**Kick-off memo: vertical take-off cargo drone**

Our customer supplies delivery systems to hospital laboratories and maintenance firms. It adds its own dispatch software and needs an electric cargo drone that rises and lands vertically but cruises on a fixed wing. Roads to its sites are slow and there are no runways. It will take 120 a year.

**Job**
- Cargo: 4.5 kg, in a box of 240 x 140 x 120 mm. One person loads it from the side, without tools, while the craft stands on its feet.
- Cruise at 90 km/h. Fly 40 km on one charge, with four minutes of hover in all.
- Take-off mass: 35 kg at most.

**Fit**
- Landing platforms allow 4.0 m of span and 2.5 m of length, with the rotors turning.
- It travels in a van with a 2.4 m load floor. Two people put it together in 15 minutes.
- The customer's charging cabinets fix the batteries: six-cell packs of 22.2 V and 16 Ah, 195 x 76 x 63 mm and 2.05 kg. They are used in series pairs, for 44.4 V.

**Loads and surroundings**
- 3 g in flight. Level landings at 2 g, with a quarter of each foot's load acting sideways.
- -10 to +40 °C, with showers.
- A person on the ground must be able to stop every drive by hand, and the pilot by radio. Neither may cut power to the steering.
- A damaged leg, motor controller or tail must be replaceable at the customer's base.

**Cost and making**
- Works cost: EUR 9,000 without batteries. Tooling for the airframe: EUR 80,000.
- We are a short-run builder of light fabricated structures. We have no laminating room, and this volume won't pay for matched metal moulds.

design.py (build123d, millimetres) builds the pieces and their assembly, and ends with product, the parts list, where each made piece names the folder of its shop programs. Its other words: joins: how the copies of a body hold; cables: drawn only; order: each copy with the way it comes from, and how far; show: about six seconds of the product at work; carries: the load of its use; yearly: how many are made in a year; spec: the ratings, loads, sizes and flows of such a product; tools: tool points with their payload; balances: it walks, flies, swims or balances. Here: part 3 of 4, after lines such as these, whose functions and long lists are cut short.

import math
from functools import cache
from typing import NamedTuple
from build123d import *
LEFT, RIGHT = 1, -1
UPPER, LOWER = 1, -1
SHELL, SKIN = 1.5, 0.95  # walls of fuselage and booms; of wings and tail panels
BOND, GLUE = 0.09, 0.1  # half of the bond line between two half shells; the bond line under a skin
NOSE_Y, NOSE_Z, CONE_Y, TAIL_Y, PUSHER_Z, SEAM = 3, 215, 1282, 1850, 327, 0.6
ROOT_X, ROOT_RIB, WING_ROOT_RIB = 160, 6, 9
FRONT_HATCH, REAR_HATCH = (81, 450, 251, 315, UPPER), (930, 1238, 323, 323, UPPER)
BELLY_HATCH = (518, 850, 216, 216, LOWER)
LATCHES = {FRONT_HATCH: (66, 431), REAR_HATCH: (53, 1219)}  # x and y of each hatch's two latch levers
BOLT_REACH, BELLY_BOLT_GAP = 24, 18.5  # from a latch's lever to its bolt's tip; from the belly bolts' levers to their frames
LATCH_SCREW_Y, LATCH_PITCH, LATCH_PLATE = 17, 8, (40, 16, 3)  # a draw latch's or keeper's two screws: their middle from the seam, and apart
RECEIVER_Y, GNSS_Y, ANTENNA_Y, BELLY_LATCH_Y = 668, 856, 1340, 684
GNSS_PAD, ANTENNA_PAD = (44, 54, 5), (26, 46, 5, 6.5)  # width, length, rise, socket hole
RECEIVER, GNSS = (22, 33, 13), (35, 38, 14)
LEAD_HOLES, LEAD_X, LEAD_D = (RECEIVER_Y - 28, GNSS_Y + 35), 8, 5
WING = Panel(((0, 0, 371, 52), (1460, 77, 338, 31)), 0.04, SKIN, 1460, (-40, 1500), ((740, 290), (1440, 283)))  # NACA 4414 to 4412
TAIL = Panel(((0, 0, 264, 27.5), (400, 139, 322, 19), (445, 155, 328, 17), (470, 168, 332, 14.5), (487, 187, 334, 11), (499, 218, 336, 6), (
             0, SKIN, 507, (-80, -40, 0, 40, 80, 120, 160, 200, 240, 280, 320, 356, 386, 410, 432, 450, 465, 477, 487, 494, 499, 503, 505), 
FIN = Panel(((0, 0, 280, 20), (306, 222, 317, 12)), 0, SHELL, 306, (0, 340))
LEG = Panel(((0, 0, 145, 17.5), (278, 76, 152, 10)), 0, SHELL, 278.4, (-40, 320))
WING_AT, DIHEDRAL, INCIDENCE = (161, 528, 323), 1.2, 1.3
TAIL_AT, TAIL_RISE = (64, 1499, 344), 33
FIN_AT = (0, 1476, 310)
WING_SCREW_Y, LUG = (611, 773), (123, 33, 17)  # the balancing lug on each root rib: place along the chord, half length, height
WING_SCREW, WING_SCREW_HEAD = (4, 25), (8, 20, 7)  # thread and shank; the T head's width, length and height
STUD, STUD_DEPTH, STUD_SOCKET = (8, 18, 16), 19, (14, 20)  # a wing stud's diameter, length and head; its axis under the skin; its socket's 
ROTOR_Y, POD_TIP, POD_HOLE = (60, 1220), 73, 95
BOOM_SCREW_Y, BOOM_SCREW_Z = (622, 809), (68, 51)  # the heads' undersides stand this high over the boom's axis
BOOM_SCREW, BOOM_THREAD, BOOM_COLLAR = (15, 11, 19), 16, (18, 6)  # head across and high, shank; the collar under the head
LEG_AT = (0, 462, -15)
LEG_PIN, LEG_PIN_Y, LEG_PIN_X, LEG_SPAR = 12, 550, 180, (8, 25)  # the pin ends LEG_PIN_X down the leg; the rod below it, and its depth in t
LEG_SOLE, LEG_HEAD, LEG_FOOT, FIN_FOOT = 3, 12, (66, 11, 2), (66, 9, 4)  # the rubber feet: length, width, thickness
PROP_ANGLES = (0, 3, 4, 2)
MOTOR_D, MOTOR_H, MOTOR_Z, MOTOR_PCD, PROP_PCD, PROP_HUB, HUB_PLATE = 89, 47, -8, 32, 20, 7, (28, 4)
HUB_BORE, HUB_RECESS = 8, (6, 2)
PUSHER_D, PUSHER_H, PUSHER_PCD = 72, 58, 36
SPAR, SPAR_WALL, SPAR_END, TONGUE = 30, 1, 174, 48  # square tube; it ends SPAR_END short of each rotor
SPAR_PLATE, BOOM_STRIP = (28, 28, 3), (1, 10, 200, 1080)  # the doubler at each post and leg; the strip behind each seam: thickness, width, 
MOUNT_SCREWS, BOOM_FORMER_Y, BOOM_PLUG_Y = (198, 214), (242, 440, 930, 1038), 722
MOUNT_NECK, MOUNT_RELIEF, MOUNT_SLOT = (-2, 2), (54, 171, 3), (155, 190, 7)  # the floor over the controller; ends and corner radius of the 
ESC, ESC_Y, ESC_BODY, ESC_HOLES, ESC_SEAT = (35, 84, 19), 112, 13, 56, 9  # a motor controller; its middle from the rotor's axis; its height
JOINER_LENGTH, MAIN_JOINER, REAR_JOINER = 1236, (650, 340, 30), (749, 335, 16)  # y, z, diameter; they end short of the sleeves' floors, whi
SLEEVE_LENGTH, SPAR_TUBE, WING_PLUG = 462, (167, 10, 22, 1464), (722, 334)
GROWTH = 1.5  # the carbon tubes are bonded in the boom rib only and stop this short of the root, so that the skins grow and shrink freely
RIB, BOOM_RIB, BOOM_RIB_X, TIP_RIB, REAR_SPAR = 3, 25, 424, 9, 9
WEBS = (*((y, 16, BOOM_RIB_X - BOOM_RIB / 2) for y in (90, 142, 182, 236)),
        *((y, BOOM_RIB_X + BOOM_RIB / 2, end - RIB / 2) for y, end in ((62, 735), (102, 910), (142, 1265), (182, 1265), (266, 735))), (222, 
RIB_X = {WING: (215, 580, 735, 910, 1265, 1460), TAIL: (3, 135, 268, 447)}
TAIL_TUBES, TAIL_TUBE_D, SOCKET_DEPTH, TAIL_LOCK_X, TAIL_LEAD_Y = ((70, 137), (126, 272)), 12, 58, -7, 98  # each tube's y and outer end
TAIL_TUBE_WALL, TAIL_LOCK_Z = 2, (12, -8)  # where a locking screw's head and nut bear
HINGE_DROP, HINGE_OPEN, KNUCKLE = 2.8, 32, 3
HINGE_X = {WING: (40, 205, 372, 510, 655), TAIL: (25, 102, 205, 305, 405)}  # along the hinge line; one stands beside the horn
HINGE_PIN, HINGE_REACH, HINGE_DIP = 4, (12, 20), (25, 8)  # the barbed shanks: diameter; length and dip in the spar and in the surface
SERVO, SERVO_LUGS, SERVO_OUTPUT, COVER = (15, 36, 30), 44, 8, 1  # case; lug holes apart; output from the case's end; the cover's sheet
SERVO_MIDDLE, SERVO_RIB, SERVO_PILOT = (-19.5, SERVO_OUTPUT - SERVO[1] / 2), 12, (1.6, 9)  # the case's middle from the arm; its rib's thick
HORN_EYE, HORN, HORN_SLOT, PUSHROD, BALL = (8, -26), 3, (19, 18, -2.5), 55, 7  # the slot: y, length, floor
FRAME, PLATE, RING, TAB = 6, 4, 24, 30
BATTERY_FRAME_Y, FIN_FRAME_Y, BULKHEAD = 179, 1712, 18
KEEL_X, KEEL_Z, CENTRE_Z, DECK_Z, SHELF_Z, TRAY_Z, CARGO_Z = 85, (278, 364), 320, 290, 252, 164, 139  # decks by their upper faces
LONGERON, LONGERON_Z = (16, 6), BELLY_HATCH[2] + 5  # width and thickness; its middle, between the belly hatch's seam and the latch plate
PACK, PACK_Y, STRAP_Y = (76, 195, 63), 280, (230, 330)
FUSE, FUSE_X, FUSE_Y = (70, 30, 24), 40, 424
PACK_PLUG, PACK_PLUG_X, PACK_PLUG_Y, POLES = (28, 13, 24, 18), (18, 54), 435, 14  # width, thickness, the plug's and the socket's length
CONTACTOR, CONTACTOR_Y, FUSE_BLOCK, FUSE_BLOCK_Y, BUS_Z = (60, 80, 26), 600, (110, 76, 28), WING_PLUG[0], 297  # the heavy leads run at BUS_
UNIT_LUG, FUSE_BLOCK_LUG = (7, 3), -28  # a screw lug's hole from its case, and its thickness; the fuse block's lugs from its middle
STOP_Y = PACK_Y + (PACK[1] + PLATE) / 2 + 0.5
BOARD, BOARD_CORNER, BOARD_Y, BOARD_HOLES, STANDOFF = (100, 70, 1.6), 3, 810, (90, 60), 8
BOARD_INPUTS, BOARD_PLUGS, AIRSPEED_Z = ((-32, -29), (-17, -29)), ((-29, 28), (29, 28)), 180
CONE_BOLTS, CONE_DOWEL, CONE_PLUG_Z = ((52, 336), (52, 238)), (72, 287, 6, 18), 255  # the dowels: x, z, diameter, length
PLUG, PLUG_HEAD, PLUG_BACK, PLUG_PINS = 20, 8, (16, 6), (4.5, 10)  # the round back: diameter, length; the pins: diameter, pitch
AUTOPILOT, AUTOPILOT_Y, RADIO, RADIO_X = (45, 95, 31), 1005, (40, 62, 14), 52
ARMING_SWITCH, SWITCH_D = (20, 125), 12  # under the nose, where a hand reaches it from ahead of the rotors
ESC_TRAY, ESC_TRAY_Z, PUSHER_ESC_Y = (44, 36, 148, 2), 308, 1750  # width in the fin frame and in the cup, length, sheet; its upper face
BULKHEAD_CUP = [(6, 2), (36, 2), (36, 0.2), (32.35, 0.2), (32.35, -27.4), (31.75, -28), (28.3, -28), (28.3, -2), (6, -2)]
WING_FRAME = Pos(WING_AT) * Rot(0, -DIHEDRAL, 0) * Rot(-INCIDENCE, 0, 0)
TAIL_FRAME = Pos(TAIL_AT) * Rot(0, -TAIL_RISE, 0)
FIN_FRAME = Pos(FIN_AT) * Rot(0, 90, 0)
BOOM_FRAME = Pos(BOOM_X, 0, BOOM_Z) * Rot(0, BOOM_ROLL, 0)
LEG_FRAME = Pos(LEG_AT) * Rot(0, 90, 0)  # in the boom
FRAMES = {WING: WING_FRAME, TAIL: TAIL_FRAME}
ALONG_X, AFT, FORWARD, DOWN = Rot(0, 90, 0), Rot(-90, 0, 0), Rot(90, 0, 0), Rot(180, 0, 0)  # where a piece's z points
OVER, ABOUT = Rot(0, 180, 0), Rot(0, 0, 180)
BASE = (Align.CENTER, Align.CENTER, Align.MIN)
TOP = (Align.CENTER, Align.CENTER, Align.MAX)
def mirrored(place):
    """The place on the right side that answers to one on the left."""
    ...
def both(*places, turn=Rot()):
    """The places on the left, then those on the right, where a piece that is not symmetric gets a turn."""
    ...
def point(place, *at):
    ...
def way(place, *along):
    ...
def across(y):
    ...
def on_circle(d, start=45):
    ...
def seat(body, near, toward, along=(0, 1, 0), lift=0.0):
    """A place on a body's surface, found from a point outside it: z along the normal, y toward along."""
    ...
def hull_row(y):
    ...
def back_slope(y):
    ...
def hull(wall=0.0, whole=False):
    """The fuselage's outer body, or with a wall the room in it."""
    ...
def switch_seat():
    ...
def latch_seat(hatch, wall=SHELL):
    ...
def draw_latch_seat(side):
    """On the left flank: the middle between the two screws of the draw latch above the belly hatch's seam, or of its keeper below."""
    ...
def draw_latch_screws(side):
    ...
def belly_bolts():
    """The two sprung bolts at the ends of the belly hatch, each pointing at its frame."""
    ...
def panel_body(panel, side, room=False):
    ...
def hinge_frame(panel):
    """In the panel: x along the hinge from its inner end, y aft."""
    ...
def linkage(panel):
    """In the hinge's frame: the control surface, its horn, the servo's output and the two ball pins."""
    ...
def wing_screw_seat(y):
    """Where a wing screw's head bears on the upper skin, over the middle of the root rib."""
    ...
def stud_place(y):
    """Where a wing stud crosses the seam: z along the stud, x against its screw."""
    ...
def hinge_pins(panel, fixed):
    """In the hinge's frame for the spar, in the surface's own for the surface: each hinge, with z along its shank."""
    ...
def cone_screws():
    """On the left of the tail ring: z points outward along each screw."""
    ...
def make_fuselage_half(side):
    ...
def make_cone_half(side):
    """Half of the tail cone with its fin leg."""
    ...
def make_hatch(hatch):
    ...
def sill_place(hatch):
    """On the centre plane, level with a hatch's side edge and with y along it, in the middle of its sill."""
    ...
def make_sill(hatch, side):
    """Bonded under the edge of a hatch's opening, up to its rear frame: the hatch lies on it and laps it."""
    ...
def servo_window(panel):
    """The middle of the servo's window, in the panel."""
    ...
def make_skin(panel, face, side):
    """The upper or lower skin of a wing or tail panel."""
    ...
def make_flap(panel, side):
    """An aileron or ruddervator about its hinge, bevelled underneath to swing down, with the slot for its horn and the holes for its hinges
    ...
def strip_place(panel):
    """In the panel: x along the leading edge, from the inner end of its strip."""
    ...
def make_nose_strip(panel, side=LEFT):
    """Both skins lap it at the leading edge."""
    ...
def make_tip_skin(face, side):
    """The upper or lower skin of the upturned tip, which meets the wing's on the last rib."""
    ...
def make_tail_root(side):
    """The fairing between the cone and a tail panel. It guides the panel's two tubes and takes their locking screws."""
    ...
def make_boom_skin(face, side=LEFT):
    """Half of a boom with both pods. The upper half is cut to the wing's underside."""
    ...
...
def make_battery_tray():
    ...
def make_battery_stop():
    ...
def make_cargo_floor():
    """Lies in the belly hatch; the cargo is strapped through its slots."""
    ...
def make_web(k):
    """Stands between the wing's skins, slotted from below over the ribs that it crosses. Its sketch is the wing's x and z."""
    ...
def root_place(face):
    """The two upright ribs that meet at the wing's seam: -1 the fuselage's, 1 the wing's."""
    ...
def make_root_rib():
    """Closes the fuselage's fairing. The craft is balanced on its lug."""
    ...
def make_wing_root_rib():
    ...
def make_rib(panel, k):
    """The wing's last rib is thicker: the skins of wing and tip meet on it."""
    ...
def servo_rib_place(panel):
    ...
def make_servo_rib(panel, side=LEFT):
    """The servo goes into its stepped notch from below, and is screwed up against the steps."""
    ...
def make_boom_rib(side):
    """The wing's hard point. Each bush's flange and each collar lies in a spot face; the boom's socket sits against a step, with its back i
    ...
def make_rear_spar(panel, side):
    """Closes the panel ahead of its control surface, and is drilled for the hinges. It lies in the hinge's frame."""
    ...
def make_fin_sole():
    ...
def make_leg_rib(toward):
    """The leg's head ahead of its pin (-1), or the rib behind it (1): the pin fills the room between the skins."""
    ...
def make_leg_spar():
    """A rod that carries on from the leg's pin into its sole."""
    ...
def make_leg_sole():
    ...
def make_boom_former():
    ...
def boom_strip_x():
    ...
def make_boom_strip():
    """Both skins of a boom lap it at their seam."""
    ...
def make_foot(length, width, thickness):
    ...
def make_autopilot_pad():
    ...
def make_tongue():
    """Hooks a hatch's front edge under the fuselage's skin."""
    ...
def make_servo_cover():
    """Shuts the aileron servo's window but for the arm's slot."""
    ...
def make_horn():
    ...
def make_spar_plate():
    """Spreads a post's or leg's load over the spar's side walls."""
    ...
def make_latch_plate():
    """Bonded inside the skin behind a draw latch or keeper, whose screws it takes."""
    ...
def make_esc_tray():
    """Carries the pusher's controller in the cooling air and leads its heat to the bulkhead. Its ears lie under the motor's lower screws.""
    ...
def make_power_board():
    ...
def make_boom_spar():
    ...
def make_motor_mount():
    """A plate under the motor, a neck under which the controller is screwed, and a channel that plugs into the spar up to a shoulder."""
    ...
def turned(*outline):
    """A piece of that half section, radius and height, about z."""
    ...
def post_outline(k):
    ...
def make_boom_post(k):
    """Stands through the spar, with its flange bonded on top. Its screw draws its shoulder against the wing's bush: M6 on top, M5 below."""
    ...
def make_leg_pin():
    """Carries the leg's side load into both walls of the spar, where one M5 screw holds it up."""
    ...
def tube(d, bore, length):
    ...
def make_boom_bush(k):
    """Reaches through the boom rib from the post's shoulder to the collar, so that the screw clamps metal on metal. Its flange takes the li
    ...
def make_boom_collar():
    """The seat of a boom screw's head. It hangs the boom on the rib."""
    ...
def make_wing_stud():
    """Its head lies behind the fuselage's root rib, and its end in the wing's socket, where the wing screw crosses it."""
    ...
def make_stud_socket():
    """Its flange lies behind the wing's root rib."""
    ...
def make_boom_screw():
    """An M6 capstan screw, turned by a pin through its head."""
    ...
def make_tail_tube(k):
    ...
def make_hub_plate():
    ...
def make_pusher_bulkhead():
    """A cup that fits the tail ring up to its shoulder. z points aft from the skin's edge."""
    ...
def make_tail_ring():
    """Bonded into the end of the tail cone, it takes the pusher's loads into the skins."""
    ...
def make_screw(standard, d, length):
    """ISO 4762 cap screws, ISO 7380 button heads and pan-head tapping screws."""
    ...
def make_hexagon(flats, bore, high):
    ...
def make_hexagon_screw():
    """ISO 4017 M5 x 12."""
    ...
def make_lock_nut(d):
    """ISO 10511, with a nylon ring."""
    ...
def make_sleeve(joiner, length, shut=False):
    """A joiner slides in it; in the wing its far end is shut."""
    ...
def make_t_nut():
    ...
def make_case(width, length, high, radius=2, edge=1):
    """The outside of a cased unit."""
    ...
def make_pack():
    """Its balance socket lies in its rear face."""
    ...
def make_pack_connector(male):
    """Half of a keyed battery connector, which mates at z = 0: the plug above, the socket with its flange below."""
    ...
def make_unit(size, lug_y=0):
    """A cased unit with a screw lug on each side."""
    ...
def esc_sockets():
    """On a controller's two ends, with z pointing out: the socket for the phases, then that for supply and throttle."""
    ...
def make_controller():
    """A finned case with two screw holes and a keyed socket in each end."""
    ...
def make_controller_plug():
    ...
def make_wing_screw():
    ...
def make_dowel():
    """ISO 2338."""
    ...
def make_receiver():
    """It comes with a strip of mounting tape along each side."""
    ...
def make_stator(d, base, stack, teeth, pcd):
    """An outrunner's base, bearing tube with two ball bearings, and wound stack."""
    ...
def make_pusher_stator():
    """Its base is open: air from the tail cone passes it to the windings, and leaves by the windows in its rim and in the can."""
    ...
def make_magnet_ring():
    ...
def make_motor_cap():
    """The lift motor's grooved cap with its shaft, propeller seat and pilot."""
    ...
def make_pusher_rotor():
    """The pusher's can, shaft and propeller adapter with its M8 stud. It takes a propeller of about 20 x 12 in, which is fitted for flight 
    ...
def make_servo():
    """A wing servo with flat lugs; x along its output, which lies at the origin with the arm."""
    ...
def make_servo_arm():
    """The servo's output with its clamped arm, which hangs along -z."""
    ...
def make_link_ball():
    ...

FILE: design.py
def make_link_socket():
    """The eye lies about z, the M3 shank along y."""
    with BuildPart() as link:
        Cylinder(4.6, 3.6)
        with Locations((0, 4, 0)):
            Cylinder(2.6, 15, rotation=(-90, 0, 0), align=BASE)
        with Locations((0, 7, 0)):
            Cylinder(1.5, 15, rotation=(-90, 0, 0), align=BASE, mode=Mode.SUBTRACT)
        Sphere(BALL / 2 - 0.25, mode=Mode.SUBTRACT)
    return link.part


def make_hinge_leaf(fixed):
    """Half of a pinned hinge point about x. Its barbed shank lies along z, and keys into the glue in a drilled hole."""
    r, length = HINGE_PIN / 2, HINGE_REACH[not fixed]
    barbs = [p for z in range(5, length - 1, 3) for p in ((r, z - 1), (r - 0.4, z - 1), (r, z))]
    with BuildPart() as leaf:
        add(turned((0, r), (r, r), *barbs, (r, length - 1), (r - 0.8, length), (0, length)))
        for x, width in ((-1.27, 1), (1.27, 1)) if fixed else ((0, 1.4),):
            with Locations((x, 0, 0)):
                Cylinder(KNUCKLE / 2 - 0.05, width, rotation=(0, 90, 0))
                Box(width, 1.8, r + 0.5, align=BASE)
        Cylinder(0.6 if fixed else 0.65, 3, rotation=(0, 90, 0), mode=Mode.ADD if fixed else Mode.SUBTRACT)
    return leaf.part


def make_draw_latch():
    """Base, lever and bail of an over-centre latch; y crosses the seam. Its two screws lie in the lever's window."""
    with BuildPart() as latch:
        with Locations((0, 15, 0)):
            Box(12, 26, 1, align=BASE)
        with BuildSketch(Plane.YZ):
            Polygon((5, 1), (27, 1), (29, 3.5), (12, 6), (5, 6), align=None)
        extrude(amount=4.6, both=True)
        with BuildSketch(Plane.XY.offset(3)):
            with Locations((0, 2)):
                RectangleRounded(12, 21, 2)
                RectangleRounded(9, 18, 1, mode=Mode.SUBTRACT)
        extrude(amount=1.5)
        with BuildSketch(Plane.XY.offset(1)), Locations((0, LATCH_SCREW_Y)):
            SlotCenterToCenter(LATCH_PITCH, 6.4, 90)
        extrude(amount=6, mode=Mode.SUBTRACT)
        with Locations((0, LATCH_SCREW_Y)), GridLocations(0, LATCH_PITCH, 1, 2):
            Hole(1.6)
    return latch.part


def make_keeper():
    with BuildPart() as keeper:
        with BuildSketch():
            with Locations((0, -13)):
                RectangleRounded(12, 24, 3)
            with Locations((0, -LATCH_SCREW_Y)), GridLocations(0, LATCH_PITCH, 1, 2):
                Circle(1.6, mode=Mode.SUBTRACT)
        extrude(amount=1)
        with BuildSketch(Plane.YZ):
            Polygon((-3, 1), (-3, 7.3), (-8.5, 7.3), (-8.5, 6.3), (-6, 6.3), (-6, 1), align=None)
        extrude(amount=3, both=True)
    return keeper.part


def make_latch_case():
    """A sprung hatch latch hangs under the skin at z = 0; its bolt points along y."""
    with BuildPart() as case:
        with Locations((0, -2, -0.2)):
            Box(10, 32, 9.6, align=TOP)
        with Locations((0, 4, -7)):
            Cylinder(1.65, 36, rotation=(90, 0, 0), mode=Mode.SUBTRACT)
        with Locations((0, -4.5, -7)):
            Box(2.7, 12, 8, align=BASE, mode=Mode.SUBTRACT)
    return case.part


def make_latch_bolt():
    with BuildPart() as bolt:
        with Locations((0, -4, -7)):
            Cylinder(1.6, BOLT_REACH + 4, rotation=(-90, 0, 0), align=BASE)
        with Locations((0, BOLT_REACH, -5.8)):
            Box(4, 8, 4, rotation=(45, 0, 0), align=TOP, mode=Mode.SUBTRACT)  # the bevel that lets the hatch be pressed shut
        with Locations((0, 0, -7)):
            Cylinder(1.25, 20, align=BASE)
    return bolt.part


def make_connector(male):
    """Half of a keyed blind-mate connector; it mates at z = 0 and its back points to -z. Its tapered pins and funnels take up 1.5 of offset, which the socket's contacts follow."""
    r, pitch = PLUG_PINS[0] / 2, PLUG_PINS[1]
    contact = turned((0, -1), (r, -1), (r, 4.5), (r - 0.8, 6), (0, 6)) if male else turned((0, -6.5), (r + 0.05, -6.5), (r + 0.05, -0.8), (r + 0.85, 0), (0, 0))
    with BuildPart() as half:
        with BuildSketch():
            RectangleRounded(PLUG, PLUG, 1)
        extrude(amount=-PLUG_HEAD)
        Cylinder(PLUG_BACK[0] / 2, PLUG_HEAD + PLUG_BACK[1], align=TOP)
        with GridLocations(pitch, pitch, 2, 2):
            add(contact, mode=Mode.ADD if male else Mode.SUBTRACT)
        with Locations((0, 2)):
            Box(2 if male else 2.4, 12 if male else 12.4, 6 if male else 7, mode=Mode.ADD if male else Mode.SUBTRACT)  # the signal contacts, which meet last
    return half.part


def make_servo_connector(male):
    with BuildPart() as half:
        Cylinder(4.5, 8, align=TOP)
        Box(2.5 if male else 2.7, 6 if male else 6.2, 8 if male else 9, mode=Mode.ADD if male else Mode.SUBTRACT)
    return half.part


def make_strap():
    """Runs round the four packs and under their tray."""
    with BuildPart() as strap:
        with BuildSketch(Plane.XZ):
            with Locations((0, PACK[2] - PLATE / 2)):
                RectangleRounded(2 * PACK[0] + 2.4, 2 * PACK[2] + PLATE + 2.4, 1.2)
                Rectangle(2 * PACK[0], 2 * PACK[2] + PLATE, mode=Mode.SUBTRACT)
        extrude(amount=12.5, both=True)
    return strap.part


def make_grommet():
    """z = 0 is the skin's outer face."""
    r = LEAD_D / 2
    return turned((1.25, -SHELL - 1), (r + 1, -SHELL - 1), (r + 1.5, -SHELL), (r, -SHELL), (r, 0), (r + 1.5, 0), (r + 1, 1), (1.25, 1))


def make_antenna():
    return turned((3.175, 0), (5, 0), (5, 18), (5.5, 20), (5.5, 70), (2.2, 188), (0, 190), (0, 9), (3.175, 9))  # SMA, 1/4-36


def make_antenna_socket():
    return turned((0, -4.4), (4.5, -4.4), (4.5, -2.5), (3.175, -2.5), (3.175, 8), (0, 8))  # SMA bulkhead jack, 1/4-36


def make_pitot():
    return turned((0.8, -14), (3, -14), (3, 146), (1.8, 152), (0.8, 152))


def make_arming_switch():
    """A sealed, latching stop button; z = 0 is the skin's outer face."""
    r = SWITCH_D / 2
    with BuildPart() as switch:
        add(turned((0, -20), (r, -20), (r, 0), (r + 1.5, 0), (r + 1.5, 1.5), (r - 1, 2), (r - 1, 4), (r - 2, 5), (0, 5)))
    return switch.part


# ---------------------------------------------------------------- where the pieces go

MOTORS = both(*[BOOM_FRAME * Pos(0, y, MOTOR_Z) for y in ROTOR_Y])
ROTORS = [place * Rot(0, 0, angle) for place, angle in zip(MOTORS, PROP_ANGLES)]
MOUNTS = [BOOM_FRAME * Pos(0, y, 0) * Rot(0, 0, turn) for y, turn in zip(ROTOR_Y, (0, 180))]
PUSHER = Pos(0, TAIL_Y, PUSHER_Z) * AFT
NOSE = Pos(0, NOSE_Y - BOND, NOSE_Z) * FORWARD
BOARD_AT = Pos(0, BOARD_Y, CENTRE_Z - FRAME - STANDOFF) * OVER
BOARD_POSTS = [BOARD_AT * place for place in GridLocations(*BOARD_HOLES, 2, 2)]
ROOT_PLUG = Pos(ROOT_X, *WING_PLUG) * Rot(-INCIDENCE, 0, 0) * ALONG_X
BOOM_PLUG = BOOM_FRAME * Pos(0, BOOM_PLUG_Y, SPAR / 2 + PLUG_HEAD)
TAIL_PLUG = TAIL_FRAME * Pos(0, TAIL_LEAD_Y, 0) * ALONG_X
CONE_PLUG = Pos(0, CONE_Y, CONE_PLUG_Z) * AFT
ANTENNA_AT = Pos(0, ANTENNA_Y, hull_row(ANTENNA_Y)[3] + ANTENNA_PAD[2])
GNSS_AT = Pos(0, GNSS_Y, hull_row(GNSS_Y)[3] + GNSS_PAD[2])
PUSHER_ESC = Pos(0, PUSHER_ESC_Y, ESC_TRAY_Z) * ABOUT
CONTROLLERS = [*both(*[place * Pos(0, ESC_Y, MOUNT_NECK[0]) * OVER for place in MOUNTS]), PUSHER_ESC]
# All packs have plus on their plug's -x pin: every other socket is turned about to suit its string, and its pack lies on its back
PACK_SOCKETS = [Pos(side * x, PACK_PLUG_Y, SHELF_Z + 2) * (ABOUT if side == turn else Rot()) for x, turn in zip(PACK_PLUG_X, (RIGHT, LEFT)) for side in (LEFT, RIGHT)]
PACK_Z = [TRAY_Z + (k + 0.5) * PACK[2] for k in range(2)]
PACKS = [Pos(side * PACK[0] / 2, PACK_Y, z) * (OVER if side == turn else Rot()) * Pos(0, 0, -PACK[2] / 2) for z, turn in zip(PACK_Z, (RIGHT, LEFT)) for side in (LEFT, RIGHT)]
WING_RIBS, TAIL_RIBS, WING_WEBS = [f"Wing rib {k}" for k in "ABCDEF"], [f"Tail rib {k}" for k in "ABCD"], [f"Wing web {k}" for k in "ABCDEFGHIJ"]


def on_back(y, lift):
    """On the fuselage's centre line, along its slope."""
    return Pos(0, y, hull_row(y)[3]) * Rot(back_slope(y), 0, 0) * Pos(0, 0, lift)


@cache
def control(panel):
    """The places of a left control surface's pieces."""
    hinge = FRAMES[panel] * hinge_frame(panel)
    flap, horn, output, pin, eye = linkage(panel)
    slope, aside = Rot(math.degrees(math.atan2(-output.Z, -output.Y)), 0, 0), Vector((HORN + BALL) / 2, 0, 0)
    balls = [hinge * Pos(pin + aside) * slope * ALONG_X, hinge * Pos(eye + aside) * slope * DOWN * ALONG_X]
    servo = hinge * Pos(output)
    return {"hinge": [hinge], "flap": [hinge * flap], "horn": [hinge * horn],
            "fixed leaf": [hinge * pin for pin in hinge_pins(panel, True)], "leaf": [hinge * flap * pin for pin in hinge_pins(panel, False)],
            "servo": [servo], "arm": [servo * Rot(math.degrees(math.atan2(eye.Y, -eye.Z)), 0, 0)],
            "lug": [servo * Pos(SERVO_MIDDLE) * Pos(0, side * SERVO_LUGS / 2, -1) * DOWN for side in (-1, 1)],
            "ball": balls, "ball screw": [place * Pos(0, 0, BALL / 2) for place in balls], "nut": [place * Pos(0, 19, 0) * AFT for place in balls],
            "rod": [balls[0] * Pos(0, (PUSHROD - 40) / 2, 0) * FORWARD]}


def controls(what, turn=Rot(), panels=(WING, TAIL)):
    """Left aileron, right aileron, left ruddervator, right ruddervator."""
    return [place for panel in panels for place in both(*control(panel)[what], turn=turn)]


if __name__ == "__main__":
    wings, tails, booms = both(WING_FRAME), both(TAIL_FRAME), both(BOOM_FRAME)
    ribs = {panel: [[place * piece for place in both(FRAMES[panel] * Pos(x, 0, 0))] for k, x in enumerate(RIB_X[panel]) for piece in [make_rib(panel, k)]] for panel in FRAMES}
    copy = lambda piece, places: [place * piece for place in places]
    wing_belly = WING_FRAME * panel_body(WING, LOWER)
    webs = [copy(make_web(k), both(WING_FRAME * across(y), turn=OVER)) for k, (y, _, _) in enumerate(WEBS)]
    studs = both(*map(stud_place, WING_SCREW_Y))
    unit_holes = [Pos(*at, CENTRE_Z) for at in unit_screws()]
    hatch_latches = [place for hatch in LATCHES for place in both(latch_seat(hatch))] + belly_bolts()
    cover = seat(wing_belly, point(WING_FRAME * servo_window(WING), 0, 0, -60), way(WING_FRAME, 0, 0, 1), way(control(WING)["hinge"][0], 0, 1, 0), COVER / 2 + GLUE) * OVER
    hubs = [place * Pos(0, 0, MOTOR_H + PROP_HUB) for place in ROTORS]
    cone_bolts = both(*[Pos(x, CONE_Y, z) for x, z in CONE_BOLTS])
    legs = [place * LEG_FRAME for place in booms]
    esc_screws = [esc * place for esc in CONTROLLERS for place in GridLocations(0, ESC_HOLES, 1, 2)]
    boom_screws = both(*[BOOM_FRAME * Pos(0, y, z) for y, z in zip(BOOM_SCREW_Y, BOOM_SCREW_Z)])
    socket, plug = make_connector(False), make_connector(True)
    assembly = Compound(children=[
        Pos() * make_fuselage_half(LEFT),  # Left fuselage half-1
        Pos() * make_fuselage_half(RIGHT),  # Right fuselage half-1

        across(FRONT_HATCH[0]) * make_nose_frame(),  # Nose frame-1
        across(BATTERY_FRAME_Y) * make_battery_frame(),  # Battery frame-1
        across(FRONT_HATCH[1]) * make_front_hatch_frame(),  # Front hatch frame-1
        across(BELLY_HATCH[0]) * make_front_wing_frame(),  # Front wing frame-1
        across(BELLY_HATCH[1]) * make_belly_frame(),  # Belly frame-1
        across(REAR_HATCH[0]) * make_rear_wing_frame(),  # Rear wing frame-1
        across(REAR_HATCH[1]) * make_rear_hatch_frame(),  # Rear hatch frame-1
        across(CONE_Y - FRAME / 2) * make_joint_frame(-1),  # Joint frame-1
        *copy(make_keel(), both(Pos(KEEL_X, 0, 0))),  # Keel
        Pos() * make_seam_strip(0),  # Front keel strip-1
        Pos() * make_seam_strip(1),  # Rear keel strip-1
        Pos() * make_seam_strip(2),  # Back strip-1
        *copy(make_belly_longeron(), both(Pos(0, 0, LONGERON_Z), turn=OVER)),  # Belly longeron
        Pos(0, 0, CENTRE_Z) * make_centre_deck(),  # Centre deck-1
        Pos(0, 0, DECK_Z) * make_avionics_deck(),  # Avionics deck-1
        Pos(0, 0, TRAY_Z) * make_battery_tray(),  # Battery tray-1
        Pos(0, STOP_Y, TRAY_Z) * FORWARD * make_battery_stop(),  # Battery stop-1
        Pos(0, 0, SHELF_Z) * make_socket_shelf(),  # Socket shelf-1
        *copy(make_root_rib(), both(root_place(-1))),  # Root rib
        *copy(make_wing_stud(), [place * Pos(0, 0, STUD[1] - ROOT_RIB) for place in studs]),  # Wing stud
        Pos(-ROOT_X, *MAIN_JOINER[:2]) * ALONG_X * make_sleeve(MAIN_JOINER, 2 * ROOT_X),  # Main centre sleeve-1
        Pos(-ROOT_X, *REAR_JOINER[:2]) * ALONG_X * make_sleeve(REAR_JOINER, 2 * ROOT_X),  # Rear centre sleeve-1
        Pos(-JOINER_LENGTH / 2, *MAIN_JOINER[:2]) * ALONG_X * tube(MAIN_JOINER[2], MAIN_JOINER[2] - 3, JOINER_LENGTH),  # Main joiner-1
        Pos(-JOINER_LENGTH / 2, *REAR_JOINER[:2]) * ALONG_X * tube(REAR_JOINER[2], REAR_JOINER[2] - 3, JOINER_LENGTH),  # Rear joiner-1
        NOSE * make_nose_bush(),  # Nose bush-1
        NOSE * make_pitot(),  # Pitot tube-1
        # Hatches
        Pos() * make_hatch(FRONT_HATCH),  # Front hatch-1
        Pos() * make_hatch(REAR_HATCH),  # Rear hatch-1
        Pos() * make_hatch(BELLY_HATCH),  # Belly hatch-1
        sill_place(FRONT_HATCH) * make_sill(FRONT_HATCH, LEFT),  # Left front sill-1
        sill_place(FRONT_HATCH) * make_sill(FRONT_HATCH, RIGHT),  # Right front sill-1
        sill_place(REAR_HATCH) * make_sill(REAR_HATCH, LEFT),  # Left rear sill-1
        sill_place(REAR_HATCH) * make_sill(REAR_HATCH, RIGHT),  # Right rear sill-1
        Pos(0, 0, CARGO_Z) * make_cargo_floor(),  # Cargo floor-1
        *copy(make_tongue(), [on_back(hatch[0], -SHELL - drop) for hatch, drop in zip(LATCHES, (0.6, 0.3))]),  # Hatch tongue
        *copy(make_latch_case(), hatch_latches),  # Hatch latch
        *copy(make_latch_bolt(), hatch_latches),  # Hatch bolt
        *copy(make_draw_latch(), both(draw_latch_seat(UPPER) * Pos(0, -LATCH_SCREW_Y, 0))),  # Belly latch
        *copy(make_keeper(), both(draw_latch_seat(LOWER) * Pos(0, LATCH_SCREW_Y, 0))),  # Belly keeper
        *copy(make_latch_plate(), both(*[draw_latch_seat(side) * Pos(0, 0, -SHELL - bed) for side, bed in ((UPPER, 0.22), (LOWER, 0.5))])),  # Latch plate
        *copy(make_screw("ISO7380", 3, 6), both(*[place * Pos(0, 0, 1) for side in (UPPER, LOWER) for place in draw_latch_screws(side)])),  # Latch screw
        # Supply and avionics
        *copy(make_pack(), PACKS),  # Battery pack
        *copy(make_strap(), [Pos(0, y, TRAY_Z) for y in STRAP_Y]),  # Battery strap
        *copy(make_pack_connector(False), PACK_SOCKETS),  # Battery socket
        *copy(make_pack_connector(True), PACK_SOCKETS),  # Battery plug
        *copy(make_case(*FUSE, 4, 2), both(Pos(FUSE_X, FUSE_Y, TRAY_Z))),  # Main fuse
        Pos(0, CONTACTOR_Y, CENTRE_Z - FRAME) * OVER * make_unit(CONTACTOR),  # Contactor-1
        Pos(0, FUSE_BLOCK_Y, CENTRE_Z - FRAME) * OVER * make_unit(FUSE_BLOCK, FUSE_BLOCK_LUG),  # Fuse block-1
        *copy(make_screw("ISO4762", 4, 10), [place * Pos(0, 0, -FRAME - UNIT_LUG[1]) * DOWN for place in unit_holes]),  # Unit screw
        BOARD_AT * make_power_board(),  # Power board-1
        *copy(make_hexagon(5.5, 3, STANDOFF), [place * DOWN for place in BOARD_POSTS]),  # Board spacer
        *copy(make_screw("ISO4762", 3, 5), [place * Pos(0, 0, BOARD[2]) for place in BOARD_POSTS]),  # Board screw
        *copy(make_screw("ISO7380", 3, 10), [place * Pos(0, 0, -STANDOFF - FRAME) * DOWN for place in BOARD_POSTS]),  # Spacer screw
        Pos(0, AUTOPILOT_Y, DECK_Z) * make_autopilot_pad(),  # Autopilot pad-1
        Pos(0, AUTOPILOT_Y, DECK_Z + 5) * make_case(*AUTOPILOT),  # Autopilot-1
        Pos(RADIO_X, AUTOPILOT_Y, DECK_Z) * make_case(*RADIO),  # Radio-1
        Pos(-RADIO_X, AUTOPILOT_Y, DECK_Z) * make_case(*GNSS, 5, 2),  # Second satellite receiver-1
        switch_seat() * make_arming_switch(),  # Arming switch-1
        switch_seat() * Pos(0, 0, -SHELL - 0.3) * DOWN * make_hexagon(14, SWITCH_D, 3),  # Switch nut-1
        Pos(0, FRONT_HATCH[0] + FRAME / 2, AIRSPEED_Z) * AFT * make_case(30, 20, 12),  # Airspeed sensor-1
        GNSS_AT * make_pad(GNSS_Y, *GNSS_PAD),  # Satellite receiver pad-1
        GNSS_AT * make_case(*GNSS, 5, 2),  # Satellite receiver-1
        on_back(RECEIVER_Y, 0) * make_receiver(),  # Control receiver-1
        *copy(make_grommet(), [seat(hull(0, True), (LEAD_X, y, 500), (0, 0, -1)) for y in LEAD_HOLES]),  # Lead grommet
        *copy(socket, [*both(ROOT_PLUG), CONE_PLUG, *both(BOOM_PLUG * OVER)]),  # Power socket
        *copy(plug, [*both(ROOT_PLUG * OVER), CONE_PLUG * OVER, *both(BOOM_PLUG)]),  # Power plug
        # Tail cone and pusher
        Pos() * make_cone_half(LEFT),  # Left cone half-1
        Pos() * make_cone_half(RIGHT),  # Right cone half-1
        across(CONE_Y + FRAME / 2) * make_joint_frame(1),  # Cone frame-1
        *copy(make_t_nut(), [place * Pos(0, FRAME, 0) * AFT for place in cone_bolts] + unit_holes),  # T-nut
        *copy(make_dowel(), both(Pos(CONE_DOWEL[0], CONE_Y + FRAME, CONE_DOWEL[1]) * FORWARD)),  # Cone dowel
        Pos() * make_seam_strip(3),  # Cone keel strip-1
        Pos() * make_seam_strip(4),  # Cone back strip-1
        *copy(tube(9, 4.3, 0.8), [place * Pos(0, -FRAME, 0) * FORWARD for place in cone_bolts]),  # Cone washer
        *copy(make_screw("ISO4762", 4, 14), [place * Pos(0, -FRAME - 0.8, 0) * FORWARD for place in cone_bolts]),  # Cone bolt
        across(TAIL_AT[1] + TAIL_TUBES[0][0]) * make_tail_bulkhead(TAIL_TUBES[0][0]),  # Front tail bulkhead-1
        across(TAIL_AT[1] + TAIL_TUBES[1][0]) * make_tail_bulkhead(TAIL_TUBES[1][0]),  # Rear tail bulkhead-1
        across(FIN_FRAME_Y) * make_fin_frame(),  # Fin frame-1
        FIN_FRAME * Pos(FIN.length - FRAME / 2, 0, 0) * make_fin_sole(),  # Fin sole-1
        Pos(0, FIN_AT[1] + 259, FIN_AT[2] - FIN.length) * make_foot(*FIN_FOOT),  # Fin foot-1
        ANTENNA_AT * make_pad(ANTENNA_Y, *ANTENNA_PAD),  # Antenna pad-1
        ANTENNA_AT * make_antenna_socket(),  # Antenna socket-1
        ANTENNA_AT * make_antenna(),  # Antenna-1
        PUSHER * make_tail_ring(),  # Tail ring-1
        PUSHER * make_pusher_bulkhead(),  # Pusher bulkhead-1
        *copy(make_screw("ISO7380", 4, 6), both(*cone_screws())),  # Bulkhead screw
        PUSHER * Pos(0, 0, 2) * make_pusher_stator(),  # Pusher stator-1
        PUSHER * Pos(0, 0, 2) * make_pusher_rotor(),  # Pusher rotor-1
        *copy(make_screw("ISO4762", 4, 12), [PUSHER * place * Pos(0, 0, -2 - ESC_TRAY[3] * (place.position.Y > 0)) * DOWN for place in on_circle(PUSHER_PCD)]),  # Pusher screw
        Pos(0, TAIL_Y + BULKHEAD_CUP[-1][1], ESC_TRAY_Z) * make_esc_tray(),  # Controller tray-1
        PUSHER * Pos(0, 0, 82) * tube(24, 8.4, 2),  # Propeller washer-1
        PUSHER * Pos(0, 0, 84) * make_lock_nut(8),  # Propeller nut-1
        *copy(make_controller(), CONTROLLERS),  # Motor controller
        *copy(make_controller_plug(), [esc * place for esc in CONTROLLERS for place in esc_sockets()]),  # Controller plug
        *copy(make_screw("ISO4762", 3, 16), [place * Pos(0, 0, ESC_SEAT) for place in esc_screws]),  # Controller screw
        *copy(make_lock_nut(3), [place * Pos(0, 0, -ESC_TRAY[3]) * DOWN for place in esc_screws[-2:]]),  # Controller nut
        # Wings
        wings[0] * make_skin(WING, UPPER, LEFT),  # Left upper wing skin-1
        wings[0] * make_skin(WING, LOWER, LEFT),  # Left lower wing skin-1
        wings[1] * make_skin(WING, UPPER, RIGHT),  # Right upper wing skin-1
        wings[1] * make_skin(WING, LOWER, RIGHT),  # Right lower wing skin-1
        wings[0] * make_tip_skin(UPPER, LEFT),  # Left upper tip skin-1
        wings[0] * make_tip_skin(LOWER, LEFT),  # Left lower tip skin-1
        wings[1] * make_tip_skin(UPPER, RIGHT),  # Right upper tip skin-1
        wings[1] * make_tip_skin(LOWER, RIGHT),  # Right lower tip skin-1
        *copy(make_wing_root_rib(), both(root_place(1))),  # Wing root rib
        *copy(make_stud_socket(), [place * Pos(0, 0, 0.2) * DOWN for place in studs]),  # Stud socket
        *copy(make_wing_screw(), both(*map(wing_screw_seat, WING_SCREW_Y))),  # Wing screw
        WING_FRAME * strip_place(WING) * make_nose_strip(WING, LEFT),  # Left nose strip-1
        mirrored(WING_FRAME * strip_place(WING)) * make_nose_strip(WING, RIGHT),  # Right nose strip-1
        *webs[0],  # Wing web A
        *webs[1],  # Wing web B
        *webs[2],  # Wing web C
        *webs[3],  # Wing web D
        *webs[4],  # Wing web E
        *webs[5],  # Wing web F
        *webs[6],  # Wing web G
        *webs[7],  # Wing web H
        *webs[8],  # Wing web I
        *webs[9],  # Wing web J
        *ribs[WING][0],  # Wing rib A
        *ribs[WING][1],  # Wing rib B
        *ribs[WING][2],  # Wing rib C
        *ribs[WING][3],  # Wing rib D
        *ribs[WING][4],  # Wing rib E
        *ribs[WING][5],  # Wing rib F
        *copy(make_servo_rib(WING), both(WING_FRAME * servo_rib_place(WING))),  # Wing servo rib
        wings[0] * Pos(BOOM_RIB_X, 0, 0) * make_boom_rib(LEFT),  # Left boom rib-1
        wings[1] * Pos(-BOOM_RIB_X, 0, 0) * make_boom_rib(RIGHT),  # Right boom rib-1
        *copy(make_boom_bush(0), [place * Pos(0, 0, -BOOM_COLLAR[1]) for place in boom_screws[::2]]),  # Front boom bush
        *copy(make_boom_bush(1), [place * Pos(0, 0, -BOOM_COLLAR[1]) for place in boom_screws[1::2]]),  # Rear boom bush
        *copy(make_boom_collar(), boom_screws),  # Boom collar
        controls("hinge")[0] * make_rear_spar(WING, LEFT),  # Left wing rear spar-1
        controls("hinge")[1] * make_rear_spar(WING, RIGHT),  # Right wing rear spar-1
        *copy(tube(SPAR_TUBE[2], SPAR_TUBE[2] - 3, SPAR_TUBE[3]), both(WING_FRAME * Pos(GROWTH, *SPAR_TUBE[:2]) * ALONG_X)),  # Wing spar tube
        *copy(make_sleeve(MAIN_JOINER, SLEEVE_LENGTH, True), both(Pos(ROOT_X + GROWTH, *MAIN_JOINER[:2]) * ALONG_X)),  # Main wing sleeve
        *copy(make_sleeve(REAR_JOINER, SLEEVE_LENGTH, True), both(Pos(ROOT_X + GROWTH, *REAR_JOINER[:2]) * ALONG_X)),  # Rear wing sleeve
        *copy(make_servo_cover(), both(cover, turn=OVER)),  # Servo cover
        # Tail panels
        tails[0] * make_skin(TAIL, UPPER, LEFT),  # Left upper tail skin-1
        tails[0] * make_skin(TAIL, LOWER, LEFT),  # Left lower tail skin-1
        tails[1] * make_skin(TAIL, UPPER, RIGHT),  # Right upper tail skin-1
        tails[1] * make_skin(TAIL, LOWER, RIGHT),  # Right lower tail skin-1
        tails[0] * make_tail_root(LEFT),  # Left tail root-1
        tails[1] * make_tail_root(RIGHT),  # Right tail root-1
        *ribs[TAIL][0],  # Tail rib A
        *ribs[TAIL][1],  # Tail rib B
        *ribs[TAIL][2],  # Tail rib C
        *ribs[TAIL][3],  # Tail rib D
        TAIL_FRAME * servo_rib_place(TAIL) * make_servo_rib(TAIL, LEFT),  # Left tail servo rib-1
        mirrored(TAIL_FRAME * servo_rib_place(TAIL)) * make_servo_rib(TAIL, RIGHT),  # Right tail servo rib-1
        controls("hinge")[2] * make_rear_spar(TAIL, LEFT),  # Left tail rear spar-1
        controls("hinge")[3] * make_rear_spar(TAIL, RIGHT),  # Right tail rear spar-1
        *copy(make_nose_strip(TAIL), both(TAIL_FRAME * strip_place(TAIL), turn=OVER)),  # Tail nose strip
        *copy(make_tail_tube(0), both(TAIL_FRAME * Pos(-SOCKET_DEPTH, TAIL_TUBES[0][0], 0) * ALONG_X)),  # Front tail tube
        *copy(make_tail_tube(1), both(TAIL_FRAME * Pos(-SOCKET_DEPTH, TAIL_TUBES[1][0], 0) * ALONG_X)),  # Rear tail tube
        *copy(make_screw("ISO7380", 3, 25), both(*[TAIL_FRAME * Pos(TAIL_LOCK_X, y, TAIL_LOCK_Z[0]) for y, _ in TAIL_TUBES])),  # Tail lock screw
        *copy(make_lock_nut(3), both(*[TAIL_FRAME * Pos(TAIL_LOCK_X, y, TAIL_LOCK_Z[1]) * DOWN for y, _ in TAIL_TUBES])),  # Tail lock nut
        *copy(make_servo_connector(False), both(TAIL_PLUG)),  # Servo socket
        *copy(make_servo_connector(True), both(TAIL_PLUG * OVER)),  # Servo plug
        # Control surfaces
        controls("flap")[0] * make_flap(WING, LEFT),  # Left aileron-1
        controls("flap")[1] * make_flap(WING, RIGHT),  # Right aileron-1
        controls("flap")[2] * make_flap(TAIL, LEFT),  # Left ruddervator-1
        controls("flap")[3] * make_flap(TAIL, RIGHT),  # Right ruddervator-1
        *copy(make_horn(), controls("horn")),  # Horn
        *copy(make_hinge_leaf(True), controls("fixed leaf")),  # Fixed hinge leaf
        *copy(make_hinge_leaf(False), controls("leaf")),  # Moving hinge leaf
        *copy(make_servo(), controls("servo", OVER)),  # Servo
        *copy(make_servo_arm(), controls("arm", ABOUT)),  # Servo arm
        *copy(make_screw("TAPPING", 2.2, 9.5), controls("lug")),  # Servo screw
        *copy(make_link_ball(), controls("ball")),  # Link ball
        *copy(make_link_socket(), controls("ball")),  # Link socket
        *copy(make_screw("ISO4762", 3, 10), controls("ball screw")),  # Link screw
        *copy(Cylinder(1.5, 40, align=TOP), controls("rod")),  # Pushrod
        *copy(make_hexagon(5.5, 3, 1.5), controls("nut")),  # Rod nut
        # Booms and lift rotors
        booms[0] * make_boom_skin(UPPER, LEFT),  # Left upper boom skin-1
        booms[1] * make_boom_skin(UPPER, RIGHT),  # Right upper boom skin-1
        *copy(make_boom_skin(LOWER), booms),  # Lower boom skin
        *copy(make_boom_spar(), booms),  # Boom spar
        *copy(make_boom_former(), both(*[BOOM_FRAME * across(y) for y in BOOM_FORMER_Y])),  # Boom former
        *copy(make_boom_strip(), both(*[BOOM_FRAME * Pos(side * boom_strip_x(), sum(BOOM_STRIP[2:]) / 2, 0) * ALONG_X for side in (LEFT, RIGHT)])),  # Boom strip
        *copy(make_boom_post(0), both(BOOM_FRAME * Pos(0, BOOM_SCREW_Y[0], 0))),  # Front boom post
        *copy(make_boom_post(1), both(BOOM_FRAME * Pos(0, BOOM_SCREW_Y[1], 0))),  # Rear boom post
        *copy(make_spar_plate(), both(*[BOOM_FRAME * Pos(0, y, -SPAR / 2) * DOWN for y in BOOM_SCREW_Y], BOOM_FRAME * Pos(0, LEG_PIN_Y, SPAR / 2))),  # Spar plate
        *copy(make_screw("ISO7380", 5, 12), both(*[BOOM_FRAME * Pos(0, y, -SPAR / 2 - SPAR_PLATE[2]) * DOWN for y in BOOM_SCREW_Y])),  # Post screw
        *copy(make_boom_screw(), boom_screws),  # Boom screw
        *copy(make_leg_skin(UPPER), legs),  # Left leg skin
        *copy(make_leg_skin(LOWER), legs),  # Right leg skin
        *copy(make_leg_rib(-1), [place * Pos(LEG_HEAD / 2, 0, 0) for place in legs]),  # Leg head
        *copy(make_leg_rib(1), [place * Pos(LEG_HEAD / 2, 0, 0) for place in legs]),  # Leg rib
        *copy(make_leg_pin(), both(BOOM_FRAME * Pos(0, LEG_PIN_Y, 0))),  # Leg pin
        *copy(make_leg_spar(), both(BOOM_FRAME * Pos(0, LEG_PIN_Y, LEG_AT[2] - LEG_PIN_X + LEG_SPAR[1]))),  # Leg spar
        *copy(make_leg_sole(), both(BOOM_FRAME * Pos(0, 0, LEG_AT[2] - LEG.length))),  # Leg sole
        *copy(make_foot(*LEG_FOOT), both(BOOM_FRAME * Pos(0, LEG_AT[1] + 110, LEG_AT[2] - LEG.length - LEG_SOLE))),  # Leg foot
        *copy(make_hexagon_screw(), both(BOOM_FRAME * Pos(0, LEG_PIN_Y, SPAR / 2 + SPAR_PLATE[2]))),  # Leg screw
        *copy(make_motor_mount(), both(*MOUNTS)),  # Motor mount
        *copy(make_screw("ISO7380", 4, 6), both(*[place * Pos(0, y, -SPAR / 2) * DOWN for place in MOUNTS for y in MOUNT_SCREWS])),  # Mount screw
        *copy(make_stator(MOTOR_D, 5, (14, 28), 24, MOTOR_PCD), MOTORS),  # Lift stator
        *copy(make_screw("ISO4762", 4, 12), [motor * place * Pos(0, 0, SPAR_WALL + 0.1 - SPAR / 2 - MOTOR_Z) * DOWN for motor in MOTORS for place in on_circle(MOTOR_PCD)]),  # Motor screw
        *copy(make_magnet_ring(), ROTORS),  # Magnet ring
        *copy(make_motor_cap(), ROTORS),  # Motor cap
        *copy(make_propeller(-1), [ROTORS[k] * Pos(0, 0, MOTOR_H) for k in (0, 3)]),  # Clockwise propeller
        *copy(make_propeller(1), [ROTORS[k] * Pos(0, 0, MOTOR_H) for k in (1, 2)]),  # Anticlockwise propeller
        *copy(make_hub_plate(), hubs),  # Hub plate
        *copy(make_screw("ISO4762", 3, 14), [hub * place * Pos(0, 0, HUB_PLATE[1] - HUB_RECESS[1]) for hub in hubs for place in on_circle(PROP_PCD)]),  # Propeller screw
    ])


# ---------------------------------------------------------------- the product

SIDES = ("Left", "Right")
SURFACES = [f"{side} {name}" for name in ("aileron", "ruddervator") for side in SIDES]
REAR_SPARS, HINGES = [f"{side} {name} rear spar" for name in ("wing", "tail") for side in SIDES], len(HINGE_X[WING])
LIFTS = ["front left rotor", "rear left rotor", "front right rotor", "rear right rotor"]
PROPELLERS = ["Clockwise propeller-1", "Anticlockwise propeller-1", "Anticlockwise propeller-2", "Clockwise propeller-2"]
HULL_FRAMES = ["Nose frame", "Battery frame", "Front hatch frame", "Front wing frame", "Belly frame", "Rear wing frame", "Rear hatch frame", "Joint frame"]
CONE_FRAMES = ["Cone frame", "Front tail bulkhead", "Rear tail bulkhead", "Fin frame", "Fin sole"]
HULL_STRIPS, CONE_STRIPS = ["Front keel strip", "Rear keel strip", "Back strip"], ["Cone keel strip", "Cone back strip"]
X, Y, Z = Vector(1, 0, 0), Vector(0, 1, 0), Vector(0, 0, 1)


def of(names, k=0, each=1):
    """The k-th set of copies of a piece, or of several pieces."""
    return [f"{name}-{k * each + n + 1}" for name in ([names] if isinstance(names, str) else names) for n in range(each)]


def pair(name):
    return [f"{side} {name}" for side in SIDES]


def listed(v, s=0):
    """A point or direction given on the left, on side s."""
    x, y, z = Vector(v)
    return [round(c, 5) for c in (-x if s else x, y, z)]


def made(material, finish, *names, **more):
    return {name: {"folder": name.lower().replace(" ", "_"), "material": material, "finish": finish, **more} for name in names}


def bought(name, material, finish, grams, **more):
    return {"bought": name, "material": material, "finish": finish, "grams": grams, **more}


def thread(d, pitch, place, z0, z1, male=False):
    return {"male": male, "d": d, "pitch": pitch, "from": listed(point(place, 0, 0, z0)), "to": listed(point(place, 0, 0, z1))}


def joined(these, those, how="glue"):
    return [[a, b, how] for a in these for b in those]


def each(these, those, how="glue"):
    return [[a, b, how] for a, b in zip(these, those)]


def put(what, *moves, s=0, **more):
    """A step of the order; the moves lead from the place outward."""
    if len(moves) == 1:
        return {"put": what, "from": listed(moves[0].normalized(), s), "travel": round(moves[0].length), **more}
    return {"put": what, **({"path": [listed(move, s) for move in moves]} if moves else {}), **more}


def group(name, *steps):
    return {"group": name, "steps": list(steps)}


LIFT_MOTOR, PUSHER_MOTOR = "brushless outrunner motor MN805-S KV170, 44.4 V 3200 W", "brushless outrunner motor 7255 KV190, 44.4 V 2500 W"
SERVO_UNIT, LINK, HINGE, HATCH_LATCH = "wing servo 15 mm, 7.4 V 2.5 N m, with arm", "ball link M3", "pinned hinge point with barbed shanks, 4 x 32", "sprung hatch latch 32 x 10"
PIECES = {
    **made("PC", "white paint", *pair("fuselage half"), *pair("cone half"), "Front hatch", "Rear hatch", "Belly hatch", *pair("upper boom skin"), "Lower boom skin",
           *[name for face in ("upper", "lower") for panel in ("wing", "tip", "tail") for name in pair(f"{face} {panel} skin")], *pair("leg skin"), "Servo cover"),
    **made("PC", "white plastic", *pair("front sill"), *pair("rear sill"), *pair("nose strip"), "Tail nose strip", "Boom strip", *WING_WEBS),
    **made("PA12", "white paint", *pair("tail root"), "Satellite receiver pad", "Antenna pad"),
    **made("spruce", "white paint", *SURFACES),
    **made("plywood", "white paint", "Root rib", "Leg sole"),
    **made("plywood", "plywood", *HULL_FRAMES, *CONE_FRAMES, "Keel", "Centre deck", "Avionics deck", "Battery tray", "Battery stop", "Cargo floor", "Boom former", "Leg head", "Leg rib",
           "Socket shelf", "Belly longeron", *HULL_STRIPS, *CONE_STRIPS, "Wing root rib", *WING_RIBS, "Wing servo rib", *pair("boom rib"), *pair("wing rear spar"), *TAIL_RIBS, *pair("tail servo rib"), *pair("tail rear spar")),
    **made("rubber", "black rubber", "Leg foot", "Fin foot"),
    **made("foam", "dark grey foam", "Autopilot pad"),
    **made("FR4", "green", "Power board"),
    **made("aluminium 6061-T6", "aluminium", "Boom spar", "Spar plate", "Front boom bush", "Rear boom bush", "Stud socket", "Hatch tongue", "Latch plate", "Tail ring"),
    **made("aluminium 6061-T6", "white paint", "Nose bush", "Boom collar"),
    **made("aluminium 5052-H32", "aluminium", "Controller tray"),
    **made("stainless steel 303", "stainless steel", "Wing stud"),
    **made("aluminium 7075-T6", "anodised aluminium", "Motor mount", "Front tail tube", "Rear tail tube", "Leg pin", "Leg spar"),
    **made("aluminium 7075-T6", "anodised aluminium", "Front boom post", threads=[thread(6, 1, Pos(0, 0, post_outline(0)[-1][1]), 0, -14)]),
    **made("aluminium 7075-T6", "anodised aluminium", "Rear boom post", threads=[thread(6, 1, Pos(0, 0, post_outline(1)[-1][1]), 0, -14)]),
    **made("aluminium 6061-T6", "black anodised", "Hub plate", "Pusher bulkhead", "Horn"),

    **made("stainless steel 303", "stainless steel", "Boom screw", threads=[thread(6, 1, Pos(), -BOOM_SCREW[2], BOOM_THREAD - BOOM_SCREW[2], True)]),
    "Lift stator": bought(LIFT_MOTOR, "aluminium", "black anodised", 370, threads=[thread(4, 0.7, place, 0, 10) for place in on_circle(MOTOR_PCD)]),
    "Magnet ring": bought(LIFT_MOTOR, "steel", "black paint", 150),
    "Motor cap": bought(LIFT_MOTOR, "aluminium", "aluminium", 100, threads=[thread(3, 0.5, place, MOTOR_H, MOTOR_H - 7) for place in on_circle(PROP_PCD)]),
    "Pusher stator": bought(PUSHER_MOTOR, "aluminium", "black anodised", 300, threads=[thread(4, 0.7, place, 0, 10) for place in on_circle(PUSHER_PCD)]),
    "Pusher rotor": bought(PUSHER_MOTOR, "steel", "black paint", 250, threads=[thread(8, 1.25, Pos(), 112, 80, True)]),
    "Clockwise propeller": bought("carbon propeller 26 x 8.5 in, clockwise", "carbon fibre", "black plastic", 75),
    "Anticlockwise propeller": bought("carbon propeller 26 x 8.5 in, anticlockwise", "carbon fibre", "black plastic", 75),
    "Motor controller": bought("brushless motor controller 44.4 V 80 A (120 A peak), finned aluminium case 84 x 35 x 19", "aluminium", "black anodised", 95),
    "Controller plug": bought("keyed plug 3 x 90 A", "PA6", "black plastic", 6),
    "Servo": bought(SERVO_UNIT, "aluminium", "black anodised", 40),
    "Servo arm": bought(SERVO_UNIT, "aluminium", "red anodised", 5, threads=[thread(3, 0.5, Pos(0, 0, -math.hypot(*HORN_EYE)) * ALONG_X, HORN / 2, -HORN / 2)]),
    "Link ball": bought(LINK, "brass", "brass", 1),
    "Link socket": bought(LINK, "PA6", "black plastic", 1, threads=[thread(3, 0.5, AFT, 19, 7)]),
    "Fixed hinge leaf": bought(HINGE, "PA6", "white plastic", 0.2),
    "Moving hinge leaf": bought(HINGE, "PA6", "white plastic", 0.3),
    "Hatch latch": bought(HATCH_LATCH, "PA6", "black plastic", 4),
    "Hatch bolt": bought(HATCH_LATCH, "stainless steel", "stainless steel", 2),
    "Wing screw": bought("T-head hand screw M4 x 25 with locking patch", "stainless steel", "stainless steel", 7, threads=[thread(4, 0.7, Pos(), -WING_SCREW[1], 0, True)]),
    "Belly latch": bought("over-centre draw latch 54 mm with keeper, for M3 screws", "stainless steel", "stainless steel", 8),
    "Belly keeper": bought("over-centre draw latch 54 mm with keeper, for M3 screws", "stainless steel", "stainless steel", 3),
    "Main joiner": bought("carbon tube 30 x 27 x 1236", "carbon fibre", "black plastic", 258),
    "Rear joiner": bought("carbon tube 16 x 13 x 1236", "carbon fibre", "black plastic", 131),
    "Wing spar tube": bought("carbon tube 22 x 19 x 1464", "carbon fibre", "black plastic", 219),
    "Main centre sleeve": bought("carbon joiner sleeve 32 x 30 x 320", "carbon fibre", "black plastic", 45),
    "Rear centre sleeve": bought("carbon joiner sleeve 18 x 16 x 320", "carbon fibre", "black plastic", 25),
    "Main wing sleeve": bought("carbon joiner sleeve 32 x 30 x 462, one end shut", "carbon fibre", "black plastic", 67),
    "Rear wing sleeve": bought("carbon joiner sleeve 18 x 16 x 462, one end shut", "carbon fibre", "black plastic", 36),
    "Battery pack": bought("lithium battery pack 6S 22.2 V 16 Ah 15C with protection, thermistor and balance socket", "PVC", "blue plastic", 2050),
    "Battery strap": bought("webbing cinch strap 25 mm", "fabric", "black fabric", 14),
    "Battery socket": bought("anti-spark battery socket, keyed, 2 x 150 A (280 A peak) and 4 signal contacts", "PA6", "yellow plastic", 14),
    "Battery plug": bought("anti-spark battery plug, keyed, 2 x 150 A (280 A peak) and 4 signal contacts", "PA6", "yellow plastic", 16),
    "Contactor": bought("solid-state contactor 60 V 250 A (500 A peak) with precharge and current sensor, normally open", "aluminium", "black anodised", 160),
    "Fuse block": bought("covered fuse block 58 V 400 A with minus bar and five MIDI fuses 100 A", "PA6", "black plastic", 210),
    "Main fuse": bought("MIDI fuse 58 V 200 A in a covered holder, with a 5 A tap fuse", "PA6", "black plastic", 45),
    "Lead grommet": bought("rubber grommet for a 5 mm hole and a 2.5 mm lead", "rubber", "black rubber", 0.1),
    "Power socket": bought("blind-mate connector socket with floating contacts, 4 x 90 A and 8 signal contacts", "PA6", "black plastic", 16),
    "Power plug": bought("blind-mate connector plug, 4 x 90 A and 8 signal contacts", "PA6", "black plastic", 16),
    "Servo socket": bought("blind-mate connector socket, 3 x 5 A", "PA6", "black plastic", 1),
    "Servo plug": bought("blind-mate connector plug, 3 x 5 A", "PA6", "black plastic", 1),
    "Autopilot": bought("autopilot 5 V 3 W with inertial sensors, barometer and recorder", "aluminium", "dark grey paint", 110),
    "Radio": bought("data radio 5 V 5 W with a normally closed output", "aluminium", "aluminium", 55),
    "Satellite receiver": bought("satellite receiver with compass 5 V 0.5 W", "ABS", "black plastic", 28),
    "Second satellite receiver": bought("satellite receiver 5 V 0.5 W", "ABS", "black plastic", 26),
    "Control receiver": bought("remote-control receiver 5 V 0.5 W", "ABS", "grey plastic", 12),
    "Airspeed sensor": bought("airspeed sensor 5 V 0.1 W", "ABS", "black plastic", 9),
    "Arming switch": bought("sealed latching stop button 60 V 1 A, 12 mm", "aluminium", "red anodised", 6, threads=[thread(SWITCH_D, 1, Pos(), -20, 0, True)]),
    "Switch nut": bought("panel nut M12 x 1, 14 across flats", "brass", "chrome", 1.5, threads=[thread(SWITCH_D, 1, Pos(), 0, 3)]),
    "Pitot tube": bought("pitot-static tube 6 x 166", "aluminium", "aluminium", 11),
    "Antenna": bought("rod antenna 190 mm, SMA", "TPU", "black plastic", 20, threads=[thread(6.35, 0.706, Pos(), 0, 9)]),
    "Antenna socket": bought("SMA bulkhead jack", "brass", "brass", 3, threads=[thread(6.35, 0.706, Pos(), 8, -2.5, True)]),
    "Board spacer": bought("hexagon spacer M3 x 8, tapped through", "brass", "brass", 1.3, threads=[thread(3, 0.5, Pos(), 0, STANDOFF)]),
    "T-nut": bought("T-nut M4", "steel", "zinc steel", 2, threads=[thread(4, 0.7, Pos(), -5, 1)]),
    "Propeller washer": bought("large washer ISO 7093 M8", "steel", "blackened steel", 6),
    # Screws in metal threads have a nylon locking patch, as liquid locker would crack the skins; the boom screws are wired through their heads
    **{name: {"bought": size} for name, size in {
        "Board screw": "ISO4762 M3x5", "Spacer screw": "ISO7380 M3x10", "Unit screw": "ISO4762 M4x10", "Cone washer": "ISO7089 M4", "Cone bolt": "ISO4762 M4x14", "Cone dowel": "ISO2338 6x18",
        "Controller screw": "ISO4762 M3x16", "Controller nut": "ISO10511 M3", "Pusher screw": "ISO4762 M4x12", "Propeller nut": "ISO7040 M8", "Tail lock screw": "ISO7380 M3x25", "Tail lock nut": "ISO10511 M3",
        "Servo screw": "TAPPING 2.2x9.5", "Link screw": "ISO4762 M3x10",
        "Pushrod": "ROD M3x40", "Rod nut": "ISO4035 M3", "Post screw": "ISO7380 M5x12", "Leg screw": "ISO4017 M5x12", "Mount screw": "ISO7380 M4x6",
        "Motor screw": "ISO4762 M4x12", "Propeller screw": "ISO4762 M3x14"}.items()},
    "Bulkhead screw": {"bought": "ISO7380 M4x6", "finish": "stainless steel"},
    "Latch screw": {"bought": "ISO7380 M3x6", "finish": "stainless steel"},
}


def skins(s, panel):
    return of([f"{SIDES[s]} {face} {panel} skin" for face in ("upper", "lower")])


def wing_ribs(s):
    return of([*WING_RIBS, "Wing servo rib"], s) + of(f"{SIDES[s]} boom rib")
